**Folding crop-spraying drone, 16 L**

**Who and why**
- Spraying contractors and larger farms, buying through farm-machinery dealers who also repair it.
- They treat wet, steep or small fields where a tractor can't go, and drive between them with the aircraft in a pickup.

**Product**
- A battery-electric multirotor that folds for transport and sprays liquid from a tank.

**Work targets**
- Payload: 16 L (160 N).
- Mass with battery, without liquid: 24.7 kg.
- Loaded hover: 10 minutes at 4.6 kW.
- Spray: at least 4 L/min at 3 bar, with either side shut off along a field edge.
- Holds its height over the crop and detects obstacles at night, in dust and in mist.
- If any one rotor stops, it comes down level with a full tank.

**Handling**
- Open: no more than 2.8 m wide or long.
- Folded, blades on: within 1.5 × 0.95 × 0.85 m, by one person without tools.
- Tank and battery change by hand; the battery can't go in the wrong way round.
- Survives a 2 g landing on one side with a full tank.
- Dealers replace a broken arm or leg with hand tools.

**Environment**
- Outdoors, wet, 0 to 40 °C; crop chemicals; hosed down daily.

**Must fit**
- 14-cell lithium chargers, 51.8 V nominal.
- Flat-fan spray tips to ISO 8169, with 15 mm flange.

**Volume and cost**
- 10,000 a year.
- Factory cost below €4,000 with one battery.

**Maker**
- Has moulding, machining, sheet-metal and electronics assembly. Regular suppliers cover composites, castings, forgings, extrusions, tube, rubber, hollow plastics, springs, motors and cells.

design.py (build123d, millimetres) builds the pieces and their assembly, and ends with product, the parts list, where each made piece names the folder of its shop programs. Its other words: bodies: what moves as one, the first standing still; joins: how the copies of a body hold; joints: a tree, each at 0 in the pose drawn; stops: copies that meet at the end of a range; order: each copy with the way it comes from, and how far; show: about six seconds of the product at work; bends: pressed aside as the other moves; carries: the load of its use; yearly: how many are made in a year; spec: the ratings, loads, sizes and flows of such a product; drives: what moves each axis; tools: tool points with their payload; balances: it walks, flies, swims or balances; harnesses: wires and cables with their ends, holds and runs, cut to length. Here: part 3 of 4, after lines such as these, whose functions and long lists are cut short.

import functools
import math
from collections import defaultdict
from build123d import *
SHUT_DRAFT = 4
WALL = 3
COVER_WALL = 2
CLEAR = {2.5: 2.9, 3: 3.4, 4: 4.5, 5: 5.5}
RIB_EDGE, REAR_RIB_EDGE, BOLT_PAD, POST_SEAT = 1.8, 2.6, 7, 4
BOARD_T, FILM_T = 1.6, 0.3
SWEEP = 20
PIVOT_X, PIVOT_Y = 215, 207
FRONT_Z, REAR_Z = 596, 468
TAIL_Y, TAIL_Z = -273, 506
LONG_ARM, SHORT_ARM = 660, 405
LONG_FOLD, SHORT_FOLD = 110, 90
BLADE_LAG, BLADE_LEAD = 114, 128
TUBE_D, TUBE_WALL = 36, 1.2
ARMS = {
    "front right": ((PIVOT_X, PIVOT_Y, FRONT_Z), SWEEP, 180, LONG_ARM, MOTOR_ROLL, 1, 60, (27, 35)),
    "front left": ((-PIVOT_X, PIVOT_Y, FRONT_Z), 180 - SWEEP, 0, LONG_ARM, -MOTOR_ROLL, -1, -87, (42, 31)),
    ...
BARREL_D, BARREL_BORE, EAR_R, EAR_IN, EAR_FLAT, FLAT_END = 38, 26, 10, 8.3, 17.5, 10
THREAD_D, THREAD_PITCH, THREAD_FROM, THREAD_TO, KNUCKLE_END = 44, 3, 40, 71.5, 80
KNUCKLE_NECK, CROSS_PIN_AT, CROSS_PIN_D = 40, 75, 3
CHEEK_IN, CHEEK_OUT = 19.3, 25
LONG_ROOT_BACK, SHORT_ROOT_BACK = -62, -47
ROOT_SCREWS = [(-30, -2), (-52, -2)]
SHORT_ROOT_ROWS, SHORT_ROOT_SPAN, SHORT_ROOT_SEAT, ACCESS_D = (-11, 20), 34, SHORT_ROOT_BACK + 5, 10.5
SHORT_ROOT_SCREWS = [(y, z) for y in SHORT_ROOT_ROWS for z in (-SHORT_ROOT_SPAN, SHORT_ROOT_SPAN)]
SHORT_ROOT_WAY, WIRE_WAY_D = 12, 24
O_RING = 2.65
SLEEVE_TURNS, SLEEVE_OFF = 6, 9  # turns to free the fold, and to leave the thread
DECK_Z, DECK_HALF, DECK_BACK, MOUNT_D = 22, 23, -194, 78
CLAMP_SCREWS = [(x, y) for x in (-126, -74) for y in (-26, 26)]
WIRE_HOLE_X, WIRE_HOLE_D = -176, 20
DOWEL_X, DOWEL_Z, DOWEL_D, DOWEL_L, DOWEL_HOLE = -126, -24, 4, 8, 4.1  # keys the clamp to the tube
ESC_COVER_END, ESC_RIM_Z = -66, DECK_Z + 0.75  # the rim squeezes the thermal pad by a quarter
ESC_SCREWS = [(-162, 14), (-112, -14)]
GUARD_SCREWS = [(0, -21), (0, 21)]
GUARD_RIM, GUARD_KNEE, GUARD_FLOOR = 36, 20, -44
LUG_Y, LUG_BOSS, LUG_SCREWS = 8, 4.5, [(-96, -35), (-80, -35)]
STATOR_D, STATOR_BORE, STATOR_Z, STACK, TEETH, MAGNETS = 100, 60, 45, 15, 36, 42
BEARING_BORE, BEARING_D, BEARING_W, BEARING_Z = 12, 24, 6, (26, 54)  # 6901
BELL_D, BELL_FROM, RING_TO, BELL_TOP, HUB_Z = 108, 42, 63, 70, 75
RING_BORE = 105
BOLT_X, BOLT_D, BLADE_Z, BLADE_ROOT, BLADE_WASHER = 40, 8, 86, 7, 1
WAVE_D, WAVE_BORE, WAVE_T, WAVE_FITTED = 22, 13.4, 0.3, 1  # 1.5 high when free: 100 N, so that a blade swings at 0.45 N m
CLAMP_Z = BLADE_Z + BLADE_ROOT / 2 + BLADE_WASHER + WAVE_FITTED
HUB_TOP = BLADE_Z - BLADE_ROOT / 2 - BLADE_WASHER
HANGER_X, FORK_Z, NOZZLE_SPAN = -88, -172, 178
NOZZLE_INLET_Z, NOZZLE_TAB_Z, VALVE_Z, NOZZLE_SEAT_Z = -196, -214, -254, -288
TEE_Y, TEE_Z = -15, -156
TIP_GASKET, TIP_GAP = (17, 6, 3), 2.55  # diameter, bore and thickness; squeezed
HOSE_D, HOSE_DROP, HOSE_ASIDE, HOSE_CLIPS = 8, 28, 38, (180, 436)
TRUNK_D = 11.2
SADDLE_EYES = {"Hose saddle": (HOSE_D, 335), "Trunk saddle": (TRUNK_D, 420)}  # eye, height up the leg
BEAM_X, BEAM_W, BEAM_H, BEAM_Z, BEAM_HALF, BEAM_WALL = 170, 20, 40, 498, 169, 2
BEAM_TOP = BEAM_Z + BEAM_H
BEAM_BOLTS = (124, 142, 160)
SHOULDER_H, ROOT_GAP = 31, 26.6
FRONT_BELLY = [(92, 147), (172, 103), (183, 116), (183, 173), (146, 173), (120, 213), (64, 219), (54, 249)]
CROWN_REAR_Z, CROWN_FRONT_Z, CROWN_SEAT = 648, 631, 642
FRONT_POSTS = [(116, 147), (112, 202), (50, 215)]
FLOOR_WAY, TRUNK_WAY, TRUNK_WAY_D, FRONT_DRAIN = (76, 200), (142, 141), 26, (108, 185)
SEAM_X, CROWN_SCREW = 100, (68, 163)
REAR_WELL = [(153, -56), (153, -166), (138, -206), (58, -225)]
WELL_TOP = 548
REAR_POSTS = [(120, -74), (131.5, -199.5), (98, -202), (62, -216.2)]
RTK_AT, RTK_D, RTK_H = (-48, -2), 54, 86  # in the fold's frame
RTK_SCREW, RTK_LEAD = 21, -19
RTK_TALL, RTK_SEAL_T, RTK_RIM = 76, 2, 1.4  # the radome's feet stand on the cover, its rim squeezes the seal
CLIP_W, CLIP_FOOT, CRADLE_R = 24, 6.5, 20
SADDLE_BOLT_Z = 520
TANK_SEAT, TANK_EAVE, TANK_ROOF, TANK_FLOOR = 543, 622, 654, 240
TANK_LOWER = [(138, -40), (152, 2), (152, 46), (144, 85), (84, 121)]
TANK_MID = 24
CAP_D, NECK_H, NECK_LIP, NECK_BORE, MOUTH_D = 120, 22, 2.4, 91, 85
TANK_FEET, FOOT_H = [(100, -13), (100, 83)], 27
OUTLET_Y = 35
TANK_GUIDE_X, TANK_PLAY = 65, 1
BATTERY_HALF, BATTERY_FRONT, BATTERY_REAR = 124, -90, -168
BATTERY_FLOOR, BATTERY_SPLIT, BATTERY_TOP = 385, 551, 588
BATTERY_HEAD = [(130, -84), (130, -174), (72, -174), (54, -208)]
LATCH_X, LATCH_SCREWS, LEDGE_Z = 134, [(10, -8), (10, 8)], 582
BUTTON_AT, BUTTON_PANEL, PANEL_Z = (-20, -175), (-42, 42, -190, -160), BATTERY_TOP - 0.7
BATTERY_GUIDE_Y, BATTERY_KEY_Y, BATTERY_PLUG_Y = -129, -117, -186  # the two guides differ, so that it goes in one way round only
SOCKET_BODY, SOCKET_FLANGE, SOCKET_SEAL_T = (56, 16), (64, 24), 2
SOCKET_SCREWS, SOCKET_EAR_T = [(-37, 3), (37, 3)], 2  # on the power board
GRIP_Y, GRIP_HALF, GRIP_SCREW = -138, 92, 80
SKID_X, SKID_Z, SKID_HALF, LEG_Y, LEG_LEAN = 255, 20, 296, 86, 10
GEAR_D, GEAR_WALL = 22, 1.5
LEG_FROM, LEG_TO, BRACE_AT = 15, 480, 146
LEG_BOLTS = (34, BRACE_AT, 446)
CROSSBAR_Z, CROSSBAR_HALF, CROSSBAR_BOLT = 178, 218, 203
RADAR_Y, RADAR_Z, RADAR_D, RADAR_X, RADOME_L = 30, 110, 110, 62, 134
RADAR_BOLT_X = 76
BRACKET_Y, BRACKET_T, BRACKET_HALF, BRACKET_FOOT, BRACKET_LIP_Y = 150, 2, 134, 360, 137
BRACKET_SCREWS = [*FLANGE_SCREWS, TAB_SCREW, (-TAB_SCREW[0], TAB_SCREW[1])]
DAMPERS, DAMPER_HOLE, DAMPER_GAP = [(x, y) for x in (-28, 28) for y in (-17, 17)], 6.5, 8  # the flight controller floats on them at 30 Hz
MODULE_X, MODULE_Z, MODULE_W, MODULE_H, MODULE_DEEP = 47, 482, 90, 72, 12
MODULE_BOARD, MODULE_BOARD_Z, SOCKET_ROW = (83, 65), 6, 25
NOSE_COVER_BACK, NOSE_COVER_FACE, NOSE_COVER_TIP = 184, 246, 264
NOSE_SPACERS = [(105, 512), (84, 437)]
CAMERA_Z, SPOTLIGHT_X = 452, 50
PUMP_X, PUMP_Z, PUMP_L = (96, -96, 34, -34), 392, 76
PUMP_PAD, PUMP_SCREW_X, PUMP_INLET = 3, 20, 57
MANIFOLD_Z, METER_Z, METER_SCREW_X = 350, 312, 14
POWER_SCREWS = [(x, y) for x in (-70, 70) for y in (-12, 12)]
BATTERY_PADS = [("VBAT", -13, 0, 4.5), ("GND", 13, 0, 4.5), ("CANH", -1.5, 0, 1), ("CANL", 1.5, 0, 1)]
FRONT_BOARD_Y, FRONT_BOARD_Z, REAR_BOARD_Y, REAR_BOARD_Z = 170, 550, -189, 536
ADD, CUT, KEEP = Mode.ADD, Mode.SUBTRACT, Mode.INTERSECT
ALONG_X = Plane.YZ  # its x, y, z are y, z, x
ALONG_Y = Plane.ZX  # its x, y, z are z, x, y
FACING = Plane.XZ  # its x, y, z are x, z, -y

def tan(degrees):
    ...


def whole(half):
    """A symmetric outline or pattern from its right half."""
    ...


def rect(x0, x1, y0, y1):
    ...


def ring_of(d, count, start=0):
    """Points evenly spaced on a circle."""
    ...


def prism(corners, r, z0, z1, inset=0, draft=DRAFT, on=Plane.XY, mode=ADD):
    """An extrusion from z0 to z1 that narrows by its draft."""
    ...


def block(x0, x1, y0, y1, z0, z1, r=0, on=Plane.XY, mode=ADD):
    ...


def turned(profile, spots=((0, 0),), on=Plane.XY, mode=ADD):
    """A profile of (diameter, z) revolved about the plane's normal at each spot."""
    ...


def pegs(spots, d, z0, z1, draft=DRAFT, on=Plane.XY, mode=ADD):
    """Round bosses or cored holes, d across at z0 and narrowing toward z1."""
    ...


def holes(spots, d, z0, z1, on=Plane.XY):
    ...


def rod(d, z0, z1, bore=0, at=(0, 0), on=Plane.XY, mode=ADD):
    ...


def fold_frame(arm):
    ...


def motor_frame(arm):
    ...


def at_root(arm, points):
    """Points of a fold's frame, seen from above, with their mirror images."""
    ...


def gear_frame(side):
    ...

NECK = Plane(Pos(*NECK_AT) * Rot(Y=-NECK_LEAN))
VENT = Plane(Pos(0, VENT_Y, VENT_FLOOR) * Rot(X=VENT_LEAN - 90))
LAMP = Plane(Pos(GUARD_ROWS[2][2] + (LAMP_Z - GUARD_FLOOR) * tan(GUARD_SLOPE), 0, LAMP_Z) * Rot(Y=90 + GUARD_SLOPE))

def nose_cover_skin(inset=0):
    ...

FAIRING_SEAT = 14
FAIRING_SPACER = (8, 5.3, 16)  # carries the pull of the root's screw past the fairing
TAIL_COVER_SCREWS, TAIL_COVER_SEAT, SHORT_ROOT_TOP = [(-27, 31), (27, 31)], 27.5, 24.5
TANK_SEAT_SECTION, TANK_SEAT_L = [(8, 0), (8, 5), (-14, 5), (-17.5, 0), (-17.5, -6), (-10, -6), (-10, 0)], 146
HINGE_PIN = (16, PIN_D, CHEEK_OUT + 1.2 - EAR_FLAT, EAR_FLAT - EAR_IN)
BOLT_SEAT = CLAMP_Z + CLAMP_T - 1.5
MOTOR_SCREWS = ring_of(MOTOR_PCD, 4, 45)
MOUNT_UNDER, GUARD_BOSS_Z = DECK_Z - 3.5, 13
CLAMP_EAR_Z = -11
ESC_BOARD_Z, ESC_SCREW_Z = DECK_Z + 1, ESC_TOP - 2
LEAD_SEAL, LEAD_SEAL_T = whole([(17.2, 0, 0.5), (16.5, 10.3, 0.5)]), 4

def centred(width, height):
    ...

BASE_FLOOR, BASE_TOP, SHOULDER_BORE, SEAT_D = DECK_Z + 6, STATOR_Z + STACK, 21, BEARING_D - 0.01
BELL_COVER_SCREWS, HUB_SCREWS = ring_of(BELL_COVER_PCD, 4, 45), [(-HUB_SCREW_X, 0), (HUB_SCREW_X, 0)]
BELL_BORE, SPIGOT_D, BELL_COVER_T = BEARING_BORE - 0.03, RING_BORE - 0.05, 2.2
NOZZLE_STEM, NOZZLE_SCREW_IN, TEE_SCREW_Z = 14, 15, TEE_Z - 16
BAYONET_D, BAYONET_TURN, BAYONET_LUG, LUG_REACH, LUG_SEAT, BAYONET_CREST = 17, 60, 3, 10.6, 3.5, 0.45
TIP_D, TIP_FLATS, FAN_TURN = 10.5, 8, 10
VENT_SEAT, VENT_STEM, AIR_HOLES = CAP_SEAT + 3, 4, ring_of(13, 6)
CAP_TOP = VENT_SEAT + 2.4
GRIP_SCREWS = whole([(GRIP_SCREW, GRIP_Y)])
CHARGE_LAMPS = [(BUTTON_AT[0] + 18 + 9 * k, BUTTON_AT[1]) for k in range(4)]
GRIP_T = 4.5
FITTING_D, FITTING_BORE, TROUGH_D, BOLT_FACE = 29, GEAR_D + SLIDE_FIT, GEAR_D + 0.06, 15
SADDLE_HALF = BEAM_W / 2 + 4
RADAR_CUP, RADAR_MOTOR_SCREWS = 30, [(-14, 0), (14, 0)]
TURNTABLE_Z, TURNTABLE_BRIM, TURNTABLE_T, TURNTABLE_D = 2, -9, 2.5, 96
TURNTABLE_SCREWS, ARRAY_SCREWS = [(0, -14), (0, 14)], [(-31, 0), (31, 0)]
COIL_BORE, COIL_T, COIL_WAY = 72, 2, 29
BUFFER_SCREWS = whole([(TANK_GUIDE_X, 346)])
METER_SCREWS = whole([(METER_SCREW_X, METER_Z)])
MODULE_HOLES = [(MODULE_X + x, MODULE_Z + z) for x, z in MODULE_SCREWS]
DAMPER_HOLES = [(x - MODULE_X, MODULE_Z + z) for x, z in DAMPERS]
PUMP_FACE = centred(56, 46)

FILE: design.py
@functools.cache
def nose_cover_notches():
    with BuildPart() as notches:
        for x, _ in whole([FLOOR_WAY]):
            prism(rect(x - 15, x + 15, 524, 542), 0, 1 - NOSE_COVER_BACK, -FLOOR_WAY[1] - 14, draft=SHUT_DRAFT, on=FACING)
    return notches.part


def make_nose_cover():
    face = (-NOSE_COVER_TIP - 1, 3 - NOSE_COVER_TIP)
    with BuildPart() as cover:
        add(nose_cover_skin())
        add(nose_cover_skin(COVER_WALL), mode=CUT)
        add(nose_cover_notches(), mode=CUT)
        block(-14, 14, CAMERA_Z - 10, CAMERA_Z + 10, *face, 3, FACING, CUT)
        for x in (-SPOTLIGHT_X, SPOTLIGHT_X):
            block(x - 12, x + 12, CAMERA_Z - 4, CAMERA_Z + 4, *face, 2, FACING, CUT)
        block(-46, 46, 494, 501, *face, 3, FACING, CUT)
        holes(whole(NOSE_SPACERS), CLEAR[3], -NOSE_COVER_FACE - 1, 3 - NOSE_COVER_FACE, FACING)
    return cover.part


# ================================================================ bought parts
def button_screw(d, length):
    with BuildPart() as screw:
        turned([(0, -length), (0.76 * d, -length), (d, 0.12 * d - length), (d, 0), (1.9 * d, 0), (1.9 * d, 0.08 * d), (1.72 * d, 0.22 * d), (0.9 * d, 0.55 * d), (0, 0.55 * d)])
        prism(ring_of(0.7 * d, 6), 0, 0.55 * d, 0.2 * d, draft=0, mode=CUT)
    return screw.part


def tapping_screw(d, length):
    with BuildPart() as screw:
        turned([(0, -length), (0.2 * d, -length), (d, 0.8 * d - length), (d, 0), (1.9 * d, 0), (1.9 * d, 0.48 * d), (1.24 * d, 0.83 * d), (0, 0.83 * d)])
    return screw.part


def hexagon(flats):
    return ring_of(flats / math.cos(math.pi / 6), 6)


def nut(d, flats, height, collar=0):
    with BuildPart() as piece:
        prism(hexagon(flats), 0, 0, height, draft=0)
        if collar:
            pegs([(0, 0)], flats - 0.5, height, collar, 15)
        holes([(0, 0)], d, 0, height + collar)
    return piece.part


def plain_ring(d, bore, height):
    with BuildPart() as ring:
        rod(d, 0, height, bore)
    return ring.part


def make_wave_washer():
    rise = (WAVE_FITTED + 0.2 - WAVE_T) / 2
    rims = [Edge.make_spline([(x, y, rise * (1 - math.cos(k * math.pi / 4))) for k, (x, y) in enumerate(ring_of(d, 24))], periodic=True) for d in (WAVE_BORE, WAVE_D)]
    with BuildPart() as washer:
        extrude(Face.make_surface_from_curves(*rims), WAVE_T, dir=(0, 0, 1))
    return washer.part


def make_sleeve_o_ring():
    """Rubs in the lock sleeve, so that shaking doesn't turn it."""
    with BuildPart() as ring:
        Torus((TUBE_D + O_RING) / 2, O_RING / 2)
    return ring.part


STATOR_LEAD = (-41, 0, STATOR_Z - 4)


def make_motor_stator():
    with BuildPart() as stator:
        rod(STATOR_BORE + 9, STATOR_Z, BASE_TOP, STATOR_BORE + 0.05)
        rod(STATOR_D, STATOR_Z, BASE_TOP, STATOR_D - 5)
        with Locations((0, 0, STATOR_Z + STACK / 2)), PolarLocations(41, TEETH):
            Box(14, 5.2, STACK + 8)
    return stator.part


def make_magnet_ring():
    with BuildPart() as ring:
        rod(BELL_D, BELL_FROM, RING_TO, RING_BORE)
        with Locations((0, 0, STATOR_Z + STACK / 2)), PolarLocations(STATOR_D / 2 + 1.6, MAGNETS):
            Box(2.2, 6.2, STACK)
    return ring.part


def make_arm_lamp():
    with BuildPart() as lamp:
        prism(centred(18, 28), 3, 0, 4, draft=20)
        rod(7.8, -4, 0)
    return lamp.part


def make_radio_antenna():
    with BuildPart() as antenna:
        turned([(0, -90), (5, -90), (7.5, -87), (9, -8), (13, -6), (13, 0), (8, 0), (8, 8), (0, 8)])
    return antenna.part


def make_scoop_membrane():
    with BuildPart() as membrane:
        prism(centred(88, 31), 2, 0, FILM_T, draft=0)
    return membrane.part


def make_radio_module():
    with BuildPart() as module:
        block(-18, 18, -11, 11, 0, 8, 2)
    return module.part


def make_rtk_antenna():
    with BuildPart() as antenna:
        turned([(0, 0), (28, 0), (28, 12), (19, 14), (19, RTK_TALL), (0, RTK_TALL)])
        block(RTK_LEAD - 3, 0, -5, 5, 0, 9, 2)
    return antenna.part


CLIP_RISE, CLIP_MOUTH = 8, 0.3


def make_cable_clip():
    with BuildPart() as clip:
        rod(TRUNK_D + 3, -4, 4)
        block(CLIP_RISE - 2, CLIP_RISE, -9, 9, -9, 9, 0.5)
        holes([(0, 0)], TRUNK_D, -4, 4)
        block(-TRUNK_D, 0, -CLIP_MOUTH * TRUNK_D, CLIP_MOUTH * TRUNK_D, -4, 4, mode=CUT)
    return clip.part


def saddle_reach(eye):
    return (GEAR_D + eye) / 2 + 1


def saddle_clip(eye):
    with BuildPart() as clip:
        rod(GEAR_D + 3, -4, 4)
        rod(eye + 3, -3, 3, at=(0, -saddle_reach(eye)), on=ALONG_Y)
        holes([(0, 0)], GEAR_D, -9, 9)
        holes([(0, -saddle_reach(eye))], eye, -9, 9, ALONG_Y)
        block(-40, -saddle_reach(eye), -9, 9, -CLIP_MOUTH * eye, CLIP_MOUTH * eye, mode=CUT)
    return clip.part


def make_hose_saddle():
    return saddle_clip(HOSE_D)


def make_trunk_saddle():
    return saddle_clip(TRUNK_D)


def make_hose_tee():
    with BuildPart() as tee:
        rod(12, -16, 16, on=ALONG_X)
        rod(11.6, 0, 16)
        block(-5, 5, -LUG_Y - TEE_Y - 3, -LUG_Y - TEE_Y, -21, 0)
        holes([(0, 0)], 5, -16, 16, ALONG_X)
        holes([(0, 0)], 4.8, 0, 16)
        holes([(TEE_SCREW_Z - TEE_Z, 0)], CLEAR[3], 0, 8, ALONG_Y)
    return tee.part


SHANK_END, CAP_Z, VALVE_CAP_X = -232, NOZZLE_SEAT_Z + 16, -10
TIP_Z = CAP_Z - 14


def make_nozzle_shank():
    with BuildPart() as shank:
        turned([(5, SHANK_END), (NOZZLE_STEM, SHANK_END), (NOZZLE_STEM, NOZZLE_INLET_Z - 2), (11, NOZZLE_INLET_Z), (5, NOZZLE_INLET_Z)])
        block(4, NOZZLE_SCREW_IN + 5, WALL - LUG_Y, LUG_Y - WALL, NOZZLE_TAB_Z - 5, NOZZLE_TAB_Z + 5)
        holes([(NOZZLE_TAB_Z, NOZZLE_SCREW_IN)], 4, -6, 6, ALONG_Y)
    return shank.part


def make_nozzle_body():
    with BuildPart() as body:
        turned([(0, TIP_Z + TIP_GAP), (BAYONET_D, TIP_Z + TIP_GAP), (BAYONET_D, SHANK_END - 6), (20, SHANK_END - 5), (20, SHANK_END), (0, SHANK_END)])
        rod(BAYONET_LUG, -LUG_REACH, LUG_REACH, at=(0, CAP_Z - LUG_SEAT - BAYONET_LUG / 2), on=Plane(Rot(Z=90 - BAYONET_TURN / 2) * ALONG_X.location))
        turned([(0, 0), (15, 0), (16, -8), (20, VALVE_CAP_X), (20, VALVE_CAP_X - 10), (17, VALVE_CAP_X - 10), (17, VALVE_CAP_X - 19.5), (0, VALVE_CAP_X - 19.5)], [(0, VALVE_Z)], ALONG_X)
        holes([(0, 0)], 5, TIP_Z, SHANK_END)
        holes([(0, VALVE_Z)], 6, -18, -30, ALONG_X)
    return body.part


def make_nozzle_tip():
    """110 degree flat fan, with the trade's 15 mm flange and 8 mm flats (ISO 8169)."""
    with BuildPart() as tip:
        turned([(4, 0), (15, 0), (15, -1.5), (TIP_D, -1.5), (10, -9), (1, -9), (1, -6), (4, -5)])
        for way in (1, -1):
            block(-6, 6, way * TIP_FLATS / 2, way * 6, -9, -1.5, mode=CUT)
        block(-6, 6, -0.7, 0.7, -9, -7.5, mode=CUT)
    return tip.part


def make_bleed_screw():
    with BuildPart() as screw:
        turned([(0, -9), (6, -9), (6, 0), (7.6, 0), (7.6, 3), (14, 3), (14, 7), (0, 7)])
        block(-8, 8, -1.5, 1.5, 4, 13, 1)
    return screw.part


def make_pump():
    """z from its foot along the shaft."""
    with BuildPart() as pump:
        prism(PUMP_FACE, 6, 0, 8, draft=0)
        rod(34, 8, 40)
        prism(PUMP_FACE, 9, 40, PUMP_L - 8, draft=0)
        pegs([(0, 0)], 38, PUMP_L - 8, PUMP_L, 25)
        pegs([(x, y) for x in (-21, 21) for y in (-16, 16)], 7, PUMP_L - 8, PUMP_L - 5, 10)
        rod(10, MANIFOLD_Z - PUMP_Z + 8, -20, 6, (PUMP_INLET, 0), ALONG_Y)
        holes(whole([(PUMP_SCREW_X, 0)]), 4, 0, 8)
        holes([(0, 0)], 10, PUMP_L - 8, PUMP_L)
        turned([(0, 0), (5.06, 0), (5.06, 10), (23, 10), (23, 36), (5.06, 36), (5.06, 42), (18, 42), (18, 52), (0, 52)], mode=CUT)
    return pump.part


def make_pump_rotor():
    with BuildPart() as rotor:
        turned([(0, 2), (5, 2), (5, 10.1), (22, 10.1), (22, 35.9), (5, 35.9), (5, 43), (0, 43)])
        rod(13, 43, 50, at=(1.5, 0))
    return rotor.part


ELBOW_Z, ELBOW_REACH = 8, 16


def make_pump_elbow():
    with BuildPart() as elbow:
        turned([(0, -7), (10, -7), (10, 0), (15, 0), (15, ELBOW_Z + 7), (0, ELBOW_Z + 7)])
        rod(12, 0, ELBOW_REACH, at=(0, ELBOW_Z), on=ALONG_X)
        holes([(0, 0)], 6, -7, ELBOW_Z + 3)
        holes([(0, ELBOW_Z)], 5, 0, ELBOW_REACH, ALONG_X)
    return elbow.part


BRACKET_FRONT = BRACKET_Y + BRACKET_T
METER_BACK = -24
MANIFOLD_Y, METER_Y = BRACKET_FRONT + PUMP_PAD + PUMP_INLET, BRACKET_LIP_Y + BRACKET_T - METER_BACK


def make_damper_ball():
    half = [(4, 0.5), (4, -BRACKET_T - 1.4), (DAMPER_HOLE, -BRACKET_T - 1.4), (DAMPER_HOLE + 1.6, -BRACKET_T), (DAMPER_HOLE, -BRACKET_T), (DAMPER_HOLE, 0), (10, 0), (13, 2.6)]
    with BuildPart() as ball:
        turned([(10.6, DAMPER_GAP / 2), *half, *((d, DAMPER_GAP - z) for d, z in reversed(half))])
    return ball.part


def make_tank_buffer():
    with BuildPart() as buffer:
        pegs([(0, 0)], 20, 0, BRACKET_LIP_Y - TANK_LOWER[-1][1] - TANK_PLAY, 12)
        holes([(0, 0)], 4, 0, 9)
    return buffer.part


def make_manifold():
    ports, spur = [(x, 0) for x in PUMP_X], METER_Y - MANIFOLD_Y
    with BuildPart() as manifold:
        rod(18, -106, 106, on=ALONG_X)
        pegs(ports, 16, 0, 19, 0)
        rod(15, spur, 0, on=ALONG_Y)
        rod(18, -16, 9, at=(0, spur))
        holes([(0, 0)], 11, -103, 103, ALONG_X)
        holes(ports, 10, 0, 19)
        holes([(0, 0)], 9, spur, 0, ALONG_Y)
        holes([(0, spur)], 12, -16, 6)
    return manifold.part


METER_INLET = -34


def make_flow_meter():
    with BuildPart() as meter:
        block(-21, 21, METER_BACK, 20, -22, 22, 4)
        rod(12, 22, 30)
        rod(17, METER_INLET, -22)
        holes([(0, 0)], 8, METER_INLET, 30)
        holes([(0, -METER_SCREW_X), (0, METER_SCREW_X)], 4, METER_BACK, -13, ALONG_Y)
    return meter.part


OUTLET_BARB = (0, 30, -13)


def make_outlet_valve():
    with BuildPart() as valve:
        turned([(0, -23), (27, -23), (30, -21.5), (30, -4), (42, -3), (42, 0), (20, 0), (20, 4), (16, 10), (0, 10)])  # shorter than the feet
        rod(16, 0, OUTLET_BARB[1], at=(OUTLET_BARB[2], 0), on=ALONG_Y)
        holes([(0, 0)], 12, -19, 10)
        holes([(OUTLET_BARB[2], 0)], 8, 0, OUTLET_BARB[1], ALONG_Y)
    return valve.part


def make_vent_valve():
    """Its umbrella covers the cap's air holes from inside: the pumps' suction opens it, and liquid shuts it."""
    top = CAP_TOP - VENT_SEAT
    with BuildPart() as valve:
        turned([(0, -2), (8, -1.6), (22, -0.5), (22, 0), (VENT_STEM, 0), (VENT_STEM, top), (VENT_STEM + 1.4, top), (VENT_STEM - 1, top + 2.4), (0, top + 2.4)])
    return valve.part


CELL_TOP, SOCKET_SEAL_Z = WELL_TOP - 3, WELL_TOP - WALL - 0.7 * SOCKET_SEAL_T


def make_battery_cells():
    with BuildPart() as cells:
        block(6 - BATTERY_HALF, BATTERY_HALF - 6, BATTERY_REAR + 5, BATTERY_FRONT - 5, BATTERY_FLOOR + COVER_WALL, CELL_TOP, 6)
        for x in (-40, 40):
            block(x - 12, x + 12, BATTERY_GUIDE_Y - 15, BATTERY_GUIDE_Y + 15, CELL_TOP, BATTERY_SPLIT)
    return cells.part


def contact_blades(mode):
    """Two power blades and the two pins of the bus, all pointed."""
    y = BATTERY_PLUG_Y
    for net, x, *_ in BATTERY_PADS:
        half, tip = (0.5, WELL_TOP + 10) if net.startswith("CAN") else (8, WELL_TOP + 13)
        prism([(y - 1, WELL_TOP), (y + 1, WELL_TOP), (y + 1, tip - 2), (y + 0.2, tip), (y - 0.2, tip), (y - 1, tip - 2)], 0, x - half, x + half, draft=0, on=ALONG_X, mode=mode)


def make_battery_manager():
    with BuildPart() as manager:
        block(-60, 60, BATTERY_REAR + 4, BATTERY_FRONT - 6, BATTERY_SPLIT, BATTERY_SPLIT + 10, 4)
        block(-30, 30, BATTERY_PLUG_Y - 10, BATTERY_REAR + 6, BATTERY_SPLIT, BATTERY_SPLIT + 15, 2)
        block(-26, 26, BATTERY_PLUG_Y - 6.5, BATTERY_PLUG_Y + 6.5, WELL_TOP, BATTERY_SPLIT, 2)
        contact_blades(CUT)
        prism(rect(-23, 23, BATTERY_PLUG_Y - 3, BATTERY_PLUG_Y + 3), 0, WELL_TOP, BATTERY_SPLIT, draft=30, mode=CUT)
        pegs([BUTTON_AT], 14, BATTERY_SPLIT + 15, PANEL_Z, 0)
        pegs(CHARGE_LAMPS, 4, BATTERY_SPLIT + 15, PANEL_Z - 0.2, 0)
    return manager.part


def make_battery_socket():
    """Its ears are screwed to the frame, which takes the force of plugging."""
    at, (ear, _) = Plane((0, BATTERY_PLUG_Y, 0)), SOCKET_SCREWS[1]
    with BuildPart() as socket:
        prism(centred(*SOCKET_BODY), 2, REAR_BOARD_Z, WELL_TOP, draft=0, on=at)
        prism(centred(*SOCKET_FLANGE), 4, REAR_BOARD_Z + SOCKET_EAR_T, SOCKET_SEAL_Z, draft=0, on=at)
        prism(centred(2 * ear + 8, 12), 4, REAR_BOARD_Z, REAR_BOARD_Z + SOCKET_EAR_T, draft=0, on=at)
        holes(whole([(ear, 0)]), 3.2, REAR_BOARD_Z, WELL_TOP, at)
        contact_blades(ADD)
    return socket.part


def make_radar_motor():
    with BuildPart() as motor:
        rod(40, 15, RADAR_CUP - WALL)
        turned([(0, 15), (6.06, 15), (6.06, 20), (10.4, 20), (10.4, 23), (0, 23)], mode=CUT)
        holes(RADAR_MOTOR_SCREWS, 3, 19, RADAR_CUP)
    return motor.part


def make_radar_rotor():
    with BuildPart() as rotor:
        turned([(0, TURNTABLE_Z), (44, TURNTABLE_Z), (44, 14), (12, 14), (12, 14.9), (6, 14.9), (6, 20.1), (10, 20.1), (10, 22.5), (0, 22.5)])
        holes(TURNTABLE_SCREWS, 3, TURNTABLE_Z, 11)
    return rotor.part


POD_Y, POD_HALF = 25, 10


def make_coupler_sender():
    """A coil with its inverter, which stands beside the motor."""
    with BuildPart() as sender:
        rod(TURNTABLE_D, -COIL_T, 0, COIL_BORE)
        prism([(POD_Y, -COIL_T), (38, -COIL_T), (38, 0), (30.5, 0), (30.5, 22), (POD_Y, 22)], 0, -POD_HALF, POD_HALF, draft=0, on=ALONG_X)
    return sender.part


def make_coupler_receiver():
    """A coil whose rectifier and modem balance each other."""
    with BuildPart() as receiver:
        rod(TURNTABLE_D, 0, COIL_T, COIL_BORE)
        for way in (1, -1):
            block(-POD_HALF - 4, POD_HALF + 4, way * POD_Y, way * 37, 0, COIL_T + 1)
    return receiver.part


def make_radar_array():
    with BuildPart() as array:
        block(-42, 42, -5, 5, 10 - RADOME_L, TURNTABLE_BRIM, 2)
        holes(ARRAY_SCREWS, 3, TURNTABLE_BRIM - 9, TURNTABLE_BRIM)
    return array.part


CAMERA_DEEP, SPOTLIGHT_DEEP = 20, 10


def make_camera():
    with BuildPart() as camera:
        prism(whole([(20, 18), (27, 6), (27, -13)]), 3, 0, 4, draft=15)
        block(-13.8, 13.8, -9.8, 9.8, -CAMERA_DEEP, 0, 3)
        turned([(0, 4), (18, 4), (17, 6.5), (12, 6.5), (11, 5), (0, 6)])
        turned([(0, 4), (4.6, 4), (3.6, 5.2), (1.6, 5.2), (1.6, 4.4), (0, 4.4)], whole([(19, 0)]))
    return camera.part


def make_spotlight():
    with BuildPart() as light:
        prism(centred(28, 12), 3, 0, 1.5, draft=15)
        block(-11.8, 11.8, -3.8, 3.8, -SPOTLIGHT_DEEP, 0, 2)
    return light.part


NOSE_SPACER_L = NOSE_COVER_FACE - COVER_WALL - BRACKET_FRONT


def make_cover_spacer():
    with BuildPart() as spacer:
        prism(hexagon(6), 0, 0, NOSE_SPACER_L, draft=0)
        holes([(0, 0)], 3, 0, 9)
        holes([(0, 0)], 3, NOSE_SPACER_L - 9, NOSE_SPACER_L)
    return spacer.part


# ================================================================ where each copy lies, what holds it, and the order of assembly
places, bodies, joins, joints, stops, drives, bends = defaultdict(list), defaultdict(list, airframe=[]), [], [], [], [], []
HERE, FLIP = Location(), Rot(X=180)
RIGHT, LEFT, AHEAD, ASTERN, ABOVE, BELOW = (1, 0, 0), (-1, 0, 0), (0, 1, 0), (0, -1, 0), (0, 0, 1), (0, 0, -1)


def spot(frame, x=0, y=0, z=0):
    return [round(v, 3) for v in (frame * Pos(x, y, z)).position]


def heading(frame, way):
    return [round(v, 6) for v in (frame * Pos(*way)).position - frame.position]


def aimed(x, y, z, way):
    """A place whose z points that way."""
    return Plane((x, y, z), z_dir=way).location


def copy(piece, place, body="airframe"):
    places[piece].append(place)
    bodies[body].append(last(piece))
    return last(piece)


def last(piece, back=0):
    return f"{piece}-{len(places[piece]) - back}"


def put(piece, place, way=None, travel=20, body="airframe", join=None):
    """A step for one copy, which comes from that way of its own frame; join: (the piece it is joined to, how)."""
    host = join and last(join[0])
    step = {"put": [copy(piece, place, body)]}
    if join:
        joins.append([last(piece), host, join[1]])
    return step | ({"from": heading(place, way), "travel": travel} if way else {})


def unit(parts, way, travel):
    """A step for the parts of one bought unit: (piece, place, body)."""
    return {"put": [copy(*part) for part in parts], "from": heading(parts[0][1], way), "travel": travel}


def fasten(piece, spots, body="airframe"):
    """A step for like screws, nuts or washers, which come along their own z."""
    length = float(piece.rpartition("x")[2]) if "x" in piece else 6
    return {"put": [copy(piece, place, body) for place in spots], "from": heading(spots[0], ABOVE), "travel": length + 2}


def group(name, steps, way=None, travel=40):
    return [{"group": name, "steps": steps}, {"put": ["@" + name]} | ({"from": list(way), "travel": travel} if way else {})]


def cross_bolt(place, head=BOLT_FACE):
    return [fasten("Screw M4x35", [place * Pos(Z=head)]), fasten("Nut M4", [place * FLIP * Pos(Z=BOLT_FACE)])]


def hinge(name, on, moves, frame, **more):
    joints.append({"name": name, "type": "hinge", "on": on, "moves": moves, "at": spot(frame), "axis": heading(frame, ABOVE), **more})


RADAR = Pos(RADAR_X, RADAR_Y, RADAR_Z) * ALONG_X.location

def radar_steps():
    spun = "radar antenna"
    hinge("radar", "airframe", spun, RADAR)
    drives.append({"joint": "radar", "by": ["Radar motor-1", "Radar rotor-1"], "rated": 0.03, "peak": 0.08, "speed": 5400})
    return [put("Radar base", RADAR),
            put("Coupler sender", RADAR, BELOW, 32, join=("Radar base", "glue")),
            unit([("Radar motor", RADAR), ("Radar rotor", RADAR, spun)], BELOW, 40),
            fasten("Screw M3x8", [RADAR * Pos(x, y, RADAR_CUP) for x, y in RADAR_MOTOR_SCREWS]),
            *group("radar antenna", [
                put("Radar turntable", RADAR, body=spun),
                put("Coupler receiver", RADAR * Pos(Z=TURNTABLE_BRIM + TURNTABLE_T), ABOVE, body=spun, join=("Radar turntable", "glue")),
                put("Radar array", RADAR, BELOW, body=spun),
                fasten("Screw M3x8", [RADAR * Pos(x, y, TURNTABLE_BRIM + TURNTABLE_T) for x, y in ARRAY_SCREWS], spun)], LEFT),
            fasten("Screw M3x8", [RADAR * Pos(x, y, TURNTABLE_Z - TURNTABLE_T) * FLIP for x, y in TURNTABLE_SCREWS], spun),
            put("Radar radome", RADAR, BELOW, RADOME_L, join=("Radar base", "glue"))]


def gear_steps(side):
    frame, ends = gear_frame(side), (1, -1)
    steps = [put("Skid", frame)]
    for end in ends:
        leg = frame * Pos(Y=end * LEG_Y)
        steps += [put("Skid tee", leg, (0, end, 0), 240), *cross_bolt(leg * aimed(0, 0, 0, RIGHT)),
                  put("Skid pad", frame * aimed(0, end * SKID_HALF, 0, (0, end, 0)), ABOVE, 50, join=("Skid", "press")),
                  put("Leg", leg, ABOVE, 40), *cross_bolt(leg * aimed(0, 0, LEG_BOLTS[0], RIGHT))]
    steps.append(put("Side brace", frame * Pos(Z=BRACE_AT), ABOVE, 360))
    for end in ends:
        leg = frame * Pos(Y=end * LEG_Y)
        for piece in list(SADDLE_EYES)[:1 + (end == side)]:
            place = leg * Pos(Z=SADDLE_EYES[piece][1])
            steps.append(put(piece, place, ABOVE, 160))
            joins.append([last(piece), last("Leg", end > 0), "clamp"])
            saddles[piece, side, end * side] = last(piece), place
        steps += [*cross_bolt(leg * aimed(0, 0, BRACE_AT, RIGHT)), put("Leg socket", leg * Pos(Z=LEG_TO), ABOVE, 50), *cross_bolt(leg * aimed(0, 0, LEG_BOLTS[2], (0, end, 0)))]
    beam = Pos(side * BEAM_X, 0, BEAM_Z + BEAM_H / 2)
    steps += [put("Side beam", beam, ABOVE, 40), *(put("Beam plug", beam * Rot(Z=turn), AHEAD, 55) for turn in (0, 180))]
    return [*steps, put("Tank seat", Pos(side * BEAM_X, TANK_MID, BEAM_TOP) * Rot(Z=90 - 90 * side) * FACING.location * Pos(Z=-TANK_SEAT_L / 2), AHEAD, join=("Side beam", "glue")),
            fasten("Screw M5x35", [aimed(side * (BEAM_X - SADDLE_HALF), end * LEG_Y, SADDLE_BOLT_Z, (-side, 0, 0)) for end in ends]),
            fasten("Nut M5", [aimed(side * (BEAM_X + SADDLE_HALF), end * LEG_Y, SADDLE_BOLT_Z, (side, 0, 0)) for end in ends])]


FRONT_BOARD = Pos(0, FRONT_BOARD_Y, FRONT_BOARD_Z)
REAR_BOARD = Pos(0, REAR_BOARD_Y, REAR_BOARD_Z) * Rot(Y=180)
RADIO = Pos(0, 204, BEAM_TOP + WALL)
liners, grommets, tubes, clips, saddles = {}, {}, {}, {}, {}


def trunk_clip_at(side):
    return Pos(side * BEAM_X, 0, BEAM_Z - CLIP_RISE) * ALONG_Y.location


def trunk_grommet_at(side):
    return Pos(side * TRUNK_WAY[0], TRUNK_WAY[1], BEAM_TOP - 1)


def frame_steps():
    steps = [*group("rear frame", [
                 put("Rear frame", HERE), root_cups("rear", 1, "Rear frame"), *nut_plates("tail", "Rear frame", REAR_WELL[-1][1], REAR_Z),
                 *group("power board", [put("Power board", REAR_BOARD), put("Battery socket", HERE, ABOVE, join=("Power board", "solder")),
                                        put("Socket seal", Pos(0, BATTERY_PLUG_Y, SOCKET_SEAL_Z), ABOVE, join=("Battery socket", "glue"))], BELOW, 100),
                 fasten("Tapping screw 2.9x9.5", [REAR_BOARD * Pos(x, y, BOARD_T) for x, y in POWER_SCREWS + SOCKET_SCREWS])], ASTERN, 130),
             *group("front frame", [
                 put("Front frame", HERE), root_cups("front", -1, "Front frame"), *nut_plates("nose", "Front frame", FRONT_BELLY[-1][1], FRONT_Z),
                 put("Distribution board", FRONT_BOARD, ABOVE, 60),
                 fasten("Tapping screw 2.9x9.5", [FRONT_BOARD * Pos(x, y, BOARD_T) for x, y in POWER_SCREWS]),
                 put("Radio module", RADIO, ABOVE, 60, join=("Front frame", "glue"))], ABOVE)]
    for side, hand in ((1, "right"), (-1, "left")):
        steps += [put("Cable clip", trunk_clip_at(side), LEFT), put("Trunk grommet", trunk_grommet_at(side), ABOVE, join=("Front frame", "glue"))]
        clips[hand], grommets[hand] = last("Cable clip"), last("Trunk grommet")
        joins.append([clips[hand], last("Side beam", side > 0), "glue"])
        for piece, end, y, z, turn in (("Upper clip", "front", -BEAM_BOLTS[1], BEAM_TOP, HERE), ("Lower clip", "rear", BEAM_BOLTS[1], BEAM_Z, FLIP)):
            arm, place = f"{end} {hand}", Pos(side * BEAM_X, y, z) * Rot(Z=90 - 90 * side) * turn
            cradle_at = place * Pos(PIVOT_X - BEAM_X, 0, abs(ARMS[arm][0][2] - z)) * FACING.location
            steps += group(f"{arm} clip", [put(piece, place), put("Clip liner", cradle_at, RIGHT, 35, join=(piece, "glue"))], (side, 0, 0))
            liners[arm] = last("Clip liner")
    for y in BEAM_BOLTS:
        clip = CLIP_FOOT * (y == BEAM_BOLTS[1])
        for at, top, bottom in ((y, BOLT_PAD, clip), (-y, clip, BOLT_PAD)):
            steps += [fasten("Screw M5x60" if clip else "Screw M5x55", [Pos(x, at, BEAM_TOP + top) for x in (BEAM_X, -BEAM_X)]),
                      fasten("Nut M5", [Pos(x, at, BEAM_Z - bottom) * FLIP for x in (BEAM_X, -BEAM_X)]) | {"travel": 13}]
    return steps


def motor_steps(arm):
    frame, fixed, spun = motor_frame(arm), f"{arm} arm", f"{arm} rotor"
    bell_at = frame * Rot(Z=ARMS[arm][6])
    bearing = lambda z, way: unit([("Bearing outer ring", frame * Pos(Z=z), fixed), ("Bearing inner ring", frame * Pos(Z=z), spun)], way, 16)
    steps = [put("Motor base", frame, body=fixed), put("Motor stator", frame, ABOVE, 25, fixed, ("Motor base", "glue")),
             bearing(BEARING_Z[0], BELOW), put("Bearing spacer", frame * Pos(Z=BEARING_Z[0] + BEARING_W), ABOVE, 35, spun), bearing(BEARING_Z[1], ABOVE),
             *group(f"{arm} bell", [put("Motor bell", bell_at, body=spun), put("Motor shaft", frame, ABOVE, 55, spun, ("Motor bell", "press")),
                                    put("Magnet ring", frame, BELOW, 20, spun, ("Motor bell", "glue"))], heading(frame, ABOVE), 45),
             fasten("Retainer washer", [frame * Pos(Z=BEARING_Z[0]) * FLIP], spun), fasten("Screw M5x10", [frame * Pos(Z=BEARING_Z[0] - 1.2) * FLIP], spun),
             put("Bell cover", bell_at * Pos(Z=BELL_TOP), ABOVE, body=spun),
             fasten("Screw M2.5x6", [bell_at * Pos(x, y, BELL_TOP + BELL_COVER_T) for x, y in BELL_COVER_SCREWS], spun),
             put("Motor mount", frame, BELOW, body=fixed), fasten("Screw M5x10", [frame * Pos(x, y, MOUNT_UNDER) * FLIP for x, y in MOTOR_SCREWS], fixed)]
    joins.extend([last("Bearing outer ring", k), last("Motor base"), "press"] for k in (0, 1))
    hinge(spun, fixed, spun, frame * Pos(Z=STATOR_Z))
    drives.append({"joint": spun, "by": [last("Motor stator"), last("Magnet ring")], "rated": 3.6, "peak": 6, "speed": 19500})
    return steps


def blades_toward(arm, bearing):
    """Joint values at which both blades lie together, at that angle from the arm's outward direction."""
    *_, hub, swings = ARMS[arm]
    return {f"{arm} rotor": bearing + 90 - hub, f"{arm} blade 1": -90 - swings[0], f"{arm} blade 2": 90 - swings[1]}


def stowed(arm):
    """Joint values at which an arm may fold: sleeve backed off; a long arm's blades together, a short arm's across."""
    *_, hub, swings = ARMS[arm]
    across = {f"{arm} rotor": 90 - hub, f"{arm} blade 1": -swings[0], f"{arm} blade 2": -swings[1]}
    bearing = {"front right": 180, "front left": -180, "rear right": 105, "rear left": -105}.get(arm)
    return {f"{arm} sleeve": 360 * SLEEVE_TURNS, **(blades_toward(arm, bearing) if bearing else across)}


def before_folding(arm):
    """A front arm folds over the rear one of its side."""
    rear = arm.replace("front", "rear")
    return stowed(arm) if rear == arm else {**stowed(rear), f"{rear} fold": LONG_FOLD, **stowed(arm)}


def tube_frame(arm):
    return Pos(*ARMS[arm][0]) * Rot(Z=ARMS[arm][1])


def tube_of(arm):
    return "Short arm tube" if ARMS[arm][3] == SHORT_ARM else "Long arm tube CCW" if ARMS[arm][5] > 0 else "Long arm tube CW"


def hose_clip_at(arm, x):
    """The hose lies aside, where the stowage clip is open."""
    return tube_frame(arm) * Pos(x) * Rot(X=HOSE_ASIDE * ARMS[arm][5]) * ALONG_X.location


def grommet_at(arm):
    return fold_frame(arm) * (Pos(LONG_ROOT_BACK + 1) if ARMS[arm][3] == LONG_ARM else Pos(SHORT_ROOT_BACK, SHORT_ROOT_WAY)) * ALONG_X.location


def arm_steps(arm):
    fold, frame, body, long = fold_frame(arm), motor_frame(arm), f"{arm} arm", ARMS[arm][3] == LONG_ARM
    size, grommet = ("Long", "Root grommet") if long else ("Short", "Round grommet")
    tube = tube_of(arm)
    steps = [put("Arm knuckle", fold, body=body), put(tube, tube_frame(arm), RIGHT, 40, body, ("Arm knuckle", "glue")),
             put("Cross pin", tube_frame(arm) * aimed(CROSS_PIN_AT, -KNUCKLE_NECK / 2, 0, AHEAD), ABOVE, 45, body, ("Arm knuckle", "press")),
             put("Sleeve O-ring", fold * Pos(KNUCKLE_END + O_RING / 2) * ALONG_X.location, ABOVE, ARMS[arm][3] - 120, body, (tube, "press")),
             put("Lock sleeve", fold * ALONG_X.location, ABOVE, ARMS[arm][3] - 70, f"{arm} sleeve")]
    for x in HOSE_CLIPS * long:
        steps.append(put("Hose clip", hose_clip_at(arm, x), ABOVE, LONG_ARM - 50 - x, body, (tube, "press")))
    steps += [put(f"{size} arm root", fold, LEFT, 55), put(grommet, grommet_at(arm), BELOW, 10, join=(f"{size} arm root", "glue"))]
    grommets[arm], tubes[arm] = last(grommet), last(tube)
    for cheek in (fold, fold * FLIP):
        steps += [put("Hinge bush", cheek * Pos(Z=CHEEK_OUT), ABOVE, 10, join=(f"{size} arm root", "press")), put("Hinge pin", cheek * Pos(Z=EAR_FLAT + HINGE_PIN[2]), ABOVE, 22, body)]
    steps += [put("Wire collar", frame * Pos(WIRE_HOLE_X), ABOVE, 12, body, (tube, "glue")), *group(f"{arm} motor", motor_steps(arm), heading(frame, ABOVE)),
              *group(f"{arm} clamp", [put("Tube clamp", frame, body=body, join=(tube, "clamp")),
                                      put("Clamp dowel", frame * Pos(DOWEL_X, 0, DOWEL_Z), BELOW, 10, body, ("Tube clamp", "press"))], heading(frame, BELOW), 25),
              fasten("Screw M4x20", [frame * Pos(x, y, CLAMP_EAR_Z) * FLIP for x, y in CLAMP_SCREWS], body),
              put("ESC thermal pad", frame * Pos(Z=DECK_Z), ABOVE, body=body),
              put("ESC lead seal", frame * Pos(ESC_COVER_END - LEAD_SEAL_T, 0, ESC_BOARD_Z) * ALONG_X.location, AHEAD, 12, body),
              *group(f"{arm} ESC", [put("ESC board", frame * Pos(Z=ESC_BOARD_Z), body=body)], heading(frame, ABOVE)),
              put("ESC cover", frame, ABOVE, 25, body), fasten("Screw M3x25", [frame * Pos(x, y, ESC_SCREW_Z) for x, y in ESC_SCREWS], body)]
    joins.extend([[last("Motor mount"), last(tube), "clamp"], [last("ESC lead seal"), last("ESC cover"), "glue"]])
    # The sleeve locks the open arm; folded, a long arm lies in its clip and a short one hangs against its stop.
    lock = [last("Lock sleeve"), last(f"{size} arm root")]
    hinge(f"{arm} fold", "airframe", body, fold, range=[0, LONG_FOLD if long else SHORT_FOLD], after=before_folding(arm), holds_by=lock)
    joints.append({"name": f"{arm} sleeve", "type": "screw", "on": body, "moves": f"{arm} sleeve", "at": spot(fold, THREAD_FROM), "axis": heading(fold, RIGHT),
                   "pitch": THREAD_PITCH, "range": [0, 360 * SLEEVE_OFF]})  # beyond this it slides along the tube, captive
    stops.extend([{"joint": f"{arm} fold", "at": 0, "between": [last("Arm knuckle"), lock[1]]}, {"joint": f"{arm} sleeve", "at": 0, "between": lock}])
    if long:
        bends.append([liners[arm], last(tube)])
    else:
        stops.append({"joint": f"{arm} fold", "at": SHORT_FOLD, "between": [last("Arm knuckle"), lock[1]]})
    return steps


def guard_steps(arm):
    frame, body = motor_frame(arm), f"{arm} arm"
    steps = [put("Motor guard", frame, body=body), put("Arm lamp", frame * LAMP.location, ABOVE, 10, body, ("Motor guard", "glue"))]
    if arm.startswith("front"):
        steps += [put("Radio antenna", frame * Pos(Z=GUARD_FLOOR), BELOW, body=body), fasten("Antenna nut", [frame * Pos(Z=GUARD_FLOOR + COVER_WALL)], body)]
    return [*group(f"{arm} guard", steps, heading(frame, BELOW), 85), fasten("Screw M3x8", [frame * Pos(x, y, GUARD_BOSS_Z - 2.5) * FLIP for x, y in GUARD_SCREWS], body)]


def root_cups(end, way, shell):
    cups = fasten("Root cup", [aimed(x, y, ARMS[f"{end} right"][0][2] + way * CHEEK_OUT, (0, 0, way)) for x, y in at_root(f"{end} right", ROOT_SCREWS)])
    joins.extend([cup, last(shell), "press"] for cup in cups["put"])
    return cups


def nut_plates(arm, frame, y, parting):
    z = ARMS[arm][0][2] - sum(SHORT_ROOT_ROWS) / 2
    inward, away = -math.copysign(1, y), math.copysign(1, z - parting)
    wall = y + inward * (WALL + abs(z - parting) * tan(1))
    return [put("Nut plate", Plane((x, wall, z), x_dir=(0, 0, away), z_dir=(-away * inward, 0, 0)).location, LEFT, 60, join=(frame, "glue")) for x in (SHORT_ROOT_SPAN, -SHORT_ROOT_SPAN)]


def root_screws(end, way, which=ROOT_SCREWS):
    z = ARMS[f"{end} right"][0][2] + way * (CHEEK_OUT + WALL)
    return fasten("Screw M5x10", [aimed(x, y, z, (0, 0, way)) for x, y in at_root(f"{end} right", which)])


def arms_steps():
    steps = []
    for end, way in (("front", 1), ("rear", -1)):
        for arm in (f"{end} right", f"{end} left"):
            steps += group(f"{arm} arm", arm_steps(arm), (0, 0, way))
        steps += [root_screws(end, -way)] if end == "front" else [root_screws(end, -way, ROOT_SCREWS[1:]), *fairing_steps()]
    for arm, way in (("nose", AHEAD), ("tail", ASTERN)):
        steps += [*group(f"{arm} arm", arm_steps(arm), way),
                  fasten("Screw M5x16", [fold_frame(arm) * aimed(SHORT_ROOT_SEAT, y, z, RIGHT) for y, z in SHORT_ROOT_SCREWS]) | {"travel": 45}]
    return steps + [step for arm in ARMS for step in guard_steps(arm)]


def tee_frame(arm):
    """The tee lies on the side of the hanger that looks away from the middle."""
    return motor_frame(arm) * Pos(HANGER_X) * Rot(Z=90 + 90 * ARMS[arm][5])


def cap_steps(name, stem, body):
    parts, fitting = group(name, [put("Nozzle cap", stem * Pos(Z=CAP_Z) * FLIP, body=body), put("Nozzle tip", stem * Pos(Z=TIP_Z) * Rot(Z=FAN_TURN), ABOVE, 26, body),
                                  put("Tip gasket", stem * Pos(Z=TIP_Z), ABOVE, body=body)], heading(stem, BELOW), 20)
    return [parts, fitting | {"turn": {"at": spot(stem), "axis": heading(stem, BELOW), "angle": BAYONET_TURN}}]


def spray_steps(arm):
    frame, body = motor_frame(arm) * Pos(HANGER_X), f"{arm} arm"
    steps = [put("Nozzle hanger", frame * Pos(Y=LUG_Y) * FACING.location, body=body), put("Hose tee", tee_frame(arm) * Pos(0, TEE_Y, TEE_Z), ASTERN, body=body),
             fasten("Tapping screw 2.9x16", [tee_frame(arm) * aimed(0, -LUG_Y - 3, TEE_SCREW_Z, ASTERN)], body)]
    for end, which in ((-1, "inner"), (1, "outer")):
        stem = frame * Pos(end * NOZZLE_SPAN / 2)
        steps += [unit([("Nozzle body", stem, body), ("Nozzle shank", stem * Rot(Z=90 + 90 * end), body)], ASTERN, 20),
                  fasten("Screw M4x12", [stem * aimed(-end * NOZZLE_SCREW_IN, LUG_Y, NOZZLE_TAB_Z, AHEAD)], body),
                  *cap_steps(f"{arm} {which} cap", stem, body),
                  put("Valve cap", stem * aimed(VALVE_CAP_X, 0, VALVE_Z, LEFT), ABOVE, 24, body), put("Bleed screw", stem * aimed(VALVE_CAP_X - 19.5, 0, VALVE_Z, LEFT), ABOVE, 14, body)]
    return [*group(f"{arm} nozzles", steps, heading(frame, BELOW)), fasten("Screw M4x10", [motor_frame(arm) * aimed(x, LUG_Y - LUG_BOSS, z, ASTERN) for x, z in LUG_SCREWS], body)]


def on_bracket(x, z, y=BRACKET_FRONT):
    """A place that faces the nose, its y up."""
    return Plane((x, y, z), x_dir=LEFT, z_dir=AHEAD).location


ELBOW_TURNS = (140, 40, 205, -25)
ELBOWS = [on_bracket(x, PUMP_Z) * Pos(Z=PUMP_PAD + PUMP_L) * Rot(Z=turn) for x, turn in zip(PUMP_X, ELBOW_TURNS)]


def module_steps(board, place):
    return [put("Module case", place, ABOVE), put(board, place * Pos(Z=MODULE_BOARD_Z), ABOVE), put("Module seal", place * Pos(Z=MODULE_BOARD_Z + BOARD_T), ABOVE, join=(board, "glue")),
            put("Module lid", place, ABOVE), put("Vent patch", place * Pos(Z=MODULE_DEEP + COVER_WALL), ABOVE, join=("Module lid", "glue"))]


def equipment_steps():
    from_behind = lambda piece, spots, y=BRACKET_Y: fasten(piece, [aimed(x, y, z, ASTERN) for x, z in spots])
    floating = BRACKET_FRONT + DAMPER_GAP
    steps = [put("Equipment bracket", HERE), *(put("Tank buffer", aimed(x, BRACKET_LIP_Y, z, ASTERN), ABOVE) for x, z in BUFFER_SCREWS),
             fasten("Screw M4x10", [on_bracket(x, z, BRACKET_LIP_Y + BRACKET_T) for x, z in BUFFER_SCREWS]),
             *module_steps("Spray board", on_bracket(MODULE_X, MODULE_Z)), from_behind("Tapping screw 2.9x16", MODULE_HOLES),
             *(put("Damper ball", on_bracket(x, z), ABOVE, 8, join=("Equipment bracket", "snap")) for x, z in DAMPER_HOLES),
             *group("flight controller", [*module_steps("Flight controller board", on_bracket(-MODULE_X, MODULE_Z, floating)),
                                          from_behind("Tapping screw 2.9x16", [(-x, z) for x, z in MODULE_HOLES], floating)], AHEAD, 20)]
    joins.extend([last("Module case"), last("Damper ball", k), "snap"] for k in range(len(DAMPERS)))
    for n, (x, elbow) in enumerate(zip(PUMP_X, ELBOWS), 1):
        place = on_bracket(x, PUMP_Z) * Pos(Z=PUMP_PAD)
        steps += [put("Pump damper", on_bracket(x, PUMP_Z), ABOVE), unit([("Pump", place), ("Pump rotor", place, f"pump {n}")], ABOVE, 20),
                  from_behind("Screw M4x12", [(x + dx, PUMP_Z) for dx in (-PUMP_SCREW_X, PUMP_SCREW_X)]), put("Pump elbow", elbow, ABOVE, 10)]
        hinge(f"pump {n}", "airframe", f"pump {n}", place)
        drives.append({"joint": f"pump {n}", "by": [last("Pump"), last("Pump rotor")], "rated": 0.06, "peak": 0.15, "speed": 18000})
    steps += [put("Manifold", Pos(0, MANIFOLD_Y, MANIFOLD_Z), BELOW), put("Flow meter", Pos(0, METER_Y, METER_Z), BELOW, join=("Manifold", "press")), from_behind("Screw M4x10", METER_SCREWS, BRACKET_LIP_Y)]
    joins.extend(["Manifold-1", last("Pump", k), "press"] for k in range(len(PUMP_X)))  # push-in collets with O-rings, as at the flow meter
    return [*steps, fasten("Cover spacer", [on_bracket(x, z) for x, z in whole(NOSE_SPACERS)]), from_behind("Screw M3x8", whole(NOSE_SPACERS))]


SCOOP_MEMBRANE = VENT.location * Pos(0, -14, -WALL - 0.05 - FILM_T)
RTK = [Pos(x, y, FRONT_Z + SHOULDER_H) * Rot(Z=turn) for (x, y), turn in zip(at_root("front right", [RTK_AT]), (SWEEP, 180 - SWEEP))]


def cover_steps():
    steps = [*group("nose cover", [put("Nose cover", HERE), put("Camera", on_bracket(0, CAMERA_Z, NOSE_COVER_TIP), ABOVE, 25, join=("Nose cover", "glue")),
                                   *(put("Spotlight", on_bracket(x, CAMERA_Z, NOSE_COVER_TIP), ABOVE, join=("Nose cover", "glue")) for x in (SPOTLIGHT_X, -SPOTLIGHT_X))], AHEAD, 70),
             fasten("Screw M3x8", [on_bracket(x, z, NOSE_COVER_FACE) for x, z in whole(NOSE_SPACERS)]),
             *group("front cover", [put("Front cover", HERE), root_cups("front", 1, "Front cover"),
                                    put("Scoop membrane", SCOOP_MEMBRANE, join=("Front cover", "glue")) | {"from": list(BELOW), "travel": 35}], ABOVE),
             root_screws("front", 1), fasten("Tapping screw 4.2x16", [Pos(x, y, FRONT_Z + POST_SEAT) for x, y in whole(FRONT_POSTS)]),
             fasten("Tapping screw 2.9x9.5", [Pos(x, y, CROWN_SEAT) for x, y in whole([CROWN_SCREW])]),
             *group("rear cover", [put("Rear cover", HERE), root_cups("rear", -1, "Rear cover")], BELOW),
             root_screws("rear", -1), fasten("Tapping screw 4.2x16", [Pos(x, y, REAR_Z - POST_SEAT) * FLIP for x, y in whole(REAR_POSTS)]),
             put("Tail cover", Pos(0, TAIL_Y, TAIL_Z), ABOVE, 50), fasten("Screw M3x8", [Pos(x, TAIL_Y + y, TAIL_Z + TAIL_COVER_SEAT) for x, y in TAIL_COVER_SCREWS])]
    for place, hand in zip(RTK, ("right", "left")):
        steps += [*group(f"{hand} satellite antenna", [put("RTK antenna", place * Pos(Z=RTK_RIM)), put("RTK seal", place, BELOW, join=("RTK antenna", "glue")),
                                                       put("RTK radome", place, ABOVE, 80)], ABOVE),
                  fasten("Tapping screw 2.9x9.5", [place * Pos(0, y, WALL) for y in (-RTK_SCREW, RTK_SCREW)])]
        joins.append([last("RTK seal"), last("RTK radome"), "glue"])
    latch = Pos(-LATCH_X, BATTERY_GUIDE_Y, WELL_TOP) * Rot(Z=180)
    return [*steps, put("Battery latch", latch, ABOVE), fasten("Tapping screw 2.9x9.5", [latch * Pos(x, y, WALL - 0.07) for x, y in LATCH_SCREWS])]


def fairing_steps():
    shoulders_at = [Pos(x, y, BEAM_Z) * Rot(Z=turn) for (x, y), turn in zip(at_root("rear right", [(0, ROOT_SCREWS[0][1])]), (-SWEEP, 180 + SWEEP))]
    seats = [place * Pos(ROOT_SCREWS[0][0], 0, FAIRING_SEAT) for place in shoulders_at]
    return [fasten("Fairing spacer", [seat * Pos(Z=-FAIRING_SPACER[2]) for seat in seats]), fasten("Shoulder fairing", shoulders_at) | {"travel": 20}, fasten("Screw M5x25", seats)]


def propeller_steps(arm):
    *_, sense, turn, swings = ARMS[arm]
    hub, spun = motor_frame(arm) * Rot(Z=turn), f"{arm} rotor"
    pivots = [hub * Rot(Z=180 * k) * Pos(BOLT_X) for k in (0, 1)]
    piece = "Propeller blade CCW" if sense > 0 else "Propeller blade CW"
    steps = [put("Propeller hub", hub, ABOVE, body=spun), fasten("Screw M4x12", [hub * Pos(x, y, HUB_TOP) for x, y in HUB_SCREWS], spun)]
    for n, (pivot, swing) in enumerate(zip(pivots, swings), 1):
        steps += [put("Blade bush", pivot * Pos(Z=HUB_TOP), ABOVE, body=spun), put("Blade washer", pivot * Pos(Z=HUB_TOP), ABOVE, body=spun),
                  put(piece, pivot * Pos(Z=BLADE_Z) * Rot(Z=swing), ABOVE, body=f"{arm} blade {n}"),
                  put("Blade washer", pivot * Pos(Z=BLADE_Z + BLADE_ROOT / 2), ABOVE, body=spun), put("Wave washer", pivot * Pos(Z=CLAMP_Z - WAVE_FITTED), ABOVE, body=spun)]
        hinge(f"{arm} blade {n}", spun, f"{arm} blade {n}", pivot * Pos(Z=BLADE_Z), range=sorted(sense * end - swing for end in (-BLADE_LAG, BLADE_LEAD)), holds_by=[last("Blade washer"), last(piece)])
    return [*steps, put("Hub clamp", hub * Pos(Z=CLAMP_Z), ABOVE, body=spun), fasten("Blade bolt", [pivot * Pos(Z=BOLT_SEAT) for pivot in pivots], spun) | {"travel": 26}]


def tank_steps():
    joins.extend(["Tank-1", f"Tank seat-{n}", "rests"] for n in (1, 2))
    return [put("Tank", HERE), *(put("Tank foot", Pos(x, y, TANK_FLOOR), BELOW, join=("Tank", "weld")) for x, y in whole(TANK_FEET)),
            put("Outlet valve", Pos(0, OUTLET_Y, TANK_FLOOR), BELOW, join=("Tank", "weld")), put("Filler neck", NECK.location, ABOVE, join=("Tank", "weld")),
            put("Filler strainer", NECK.location * Pos(Z=-NECK_H), ABOVE, 70),
            *group("tank cap", [put("Tank cap", NECK.location), put("Vent valve", NECK.location * Pos(Z=VENT_SEAT), BELOW, 30, join=("Tank cap", "snap")),
                                put("Cap gasket", NECK.location * Pos(Z=NECK_LIP), BELOW, join=("Tank cap", "press"))], heading(NECK.location, ABOVE), 25)]


def battery_steps():
    (x, front), (_, rear) = BATTERY_HEAD[:2]
    joins.extend([["Battery case-1", "Rear frame-1", "rests"], ["Battery lid-1", "Battery latch-1", "snap"]])
    joins.append(["Battery cells-1", "Battery case-1", "glue"])  # elastic foam tape
    return [put("Battery case", HERE), *group("cell pack", [put("Battery cells", HERE), put("Battery manager", HERE, ABOVE, join=("Battery cells", "solder"))], ABOVE, 170),
            put("Battery lid", HERE, ABOVE, 45, join=("Battery case", "weld")), put("Button film", Pos(Z=PANEL_Z), ABOVE, join=("Battery lid", "glue")),
            *(put("Battery bumper", Pos(*corner, BATTERY_TOP) * Rot(Z=90 * k), ABOVE, 40, join=("Battery lid", "glue")) for k, corner in enumerate([(x, front), (-x, front), (-x, rear), (x, rear)])),
            put("Battery handle", Pos(0, GRIP_Y, BATTERY_TOP), ABOVE), fasten("Tapping screw 4.2x16", [Pos(x, y, BATTERY_TOP + GRIP_T) for x, y in GRIP_SCREWS])]


LONG_ARMS = list(ARMS)[:4]
order = [put("Crossbar", Pos(Z=CROSSBAR_Z)), *group("radar", radar_steps(), RIGHT, 300), *cross_bolt(Pos(RADAR_BOLT_X, 0, CROSSBAR_Z)),
         *group("right gear", gear_steps(1), RIGHT), *cross_bolt(Pos(CROSSBAR_BOLT, 0, CROSSBAR_Z), GEAR_D / 2),
         *group("left gear", gear_steps(-1), LEFT), *cross_bolt(Pos(-CROSSBAR_BOLT, 0, CROSSBAR_Z), GEAR_D / 2),
         *frame_steps(), *group("equipment", equipment_steps(), AHEAD, 60),
         fasten("Screw M5x12", [Pos(x, y, BEAM_TOP + WALL + 1) for x, y in BRACKET_SCREWS]), fasten("Nut M5", [Pos(x, y, BEAM_TOP - BRACKET_T) * FLIP for x, y in BRACKET_SCREWS]),
         *arms_steps(), *(step for arm in LONG_ARMS for step in spray_steps(arm)), *cover_steps(),
         *(step for arm in ARMS for step in propeller_steps(arm)), *group("tank", tank_steps(), ABOVE, 460), *group("battery", battery_steps(), ABOVE, 230)]


# ================================================================ wiring and hoses
# 51.8 V, 90 A in loaded hover: cells > battery manager (its button and protection switch the whole aircraft) > socket > power board > two trunks > distribution board
#   each motor, 15 A: XT60 > arm harness > ESC bridge > phase leads; sensorless, without brake
#   flight controller, 0.1 A behind its own 1 A fuse
#   spray module, 2.3 A behind a 7 A fuse: four pumps (1.5 A fuse each), the radar (0.5 A), two spotlights (0.5 A, low-side switch)
# 12 V, 0.2 A, made on each ESC: gate drivers and the arm lamp (low-side switch)
# 5 V, 0.8 A, made on the flight controller: itself, two RTK receivers, radio, camera; the spray board's 5 V feeds the flow meter and stands by behind a diode
# CAN at 500 kbit/s joins flight controller, six ESCs, battery, spray board and radar; each ESC has a spare throttle line; the motors are stopped from the remote control, and on the ground by the flight controller when that signal is gone for 1 s
harnesses = []
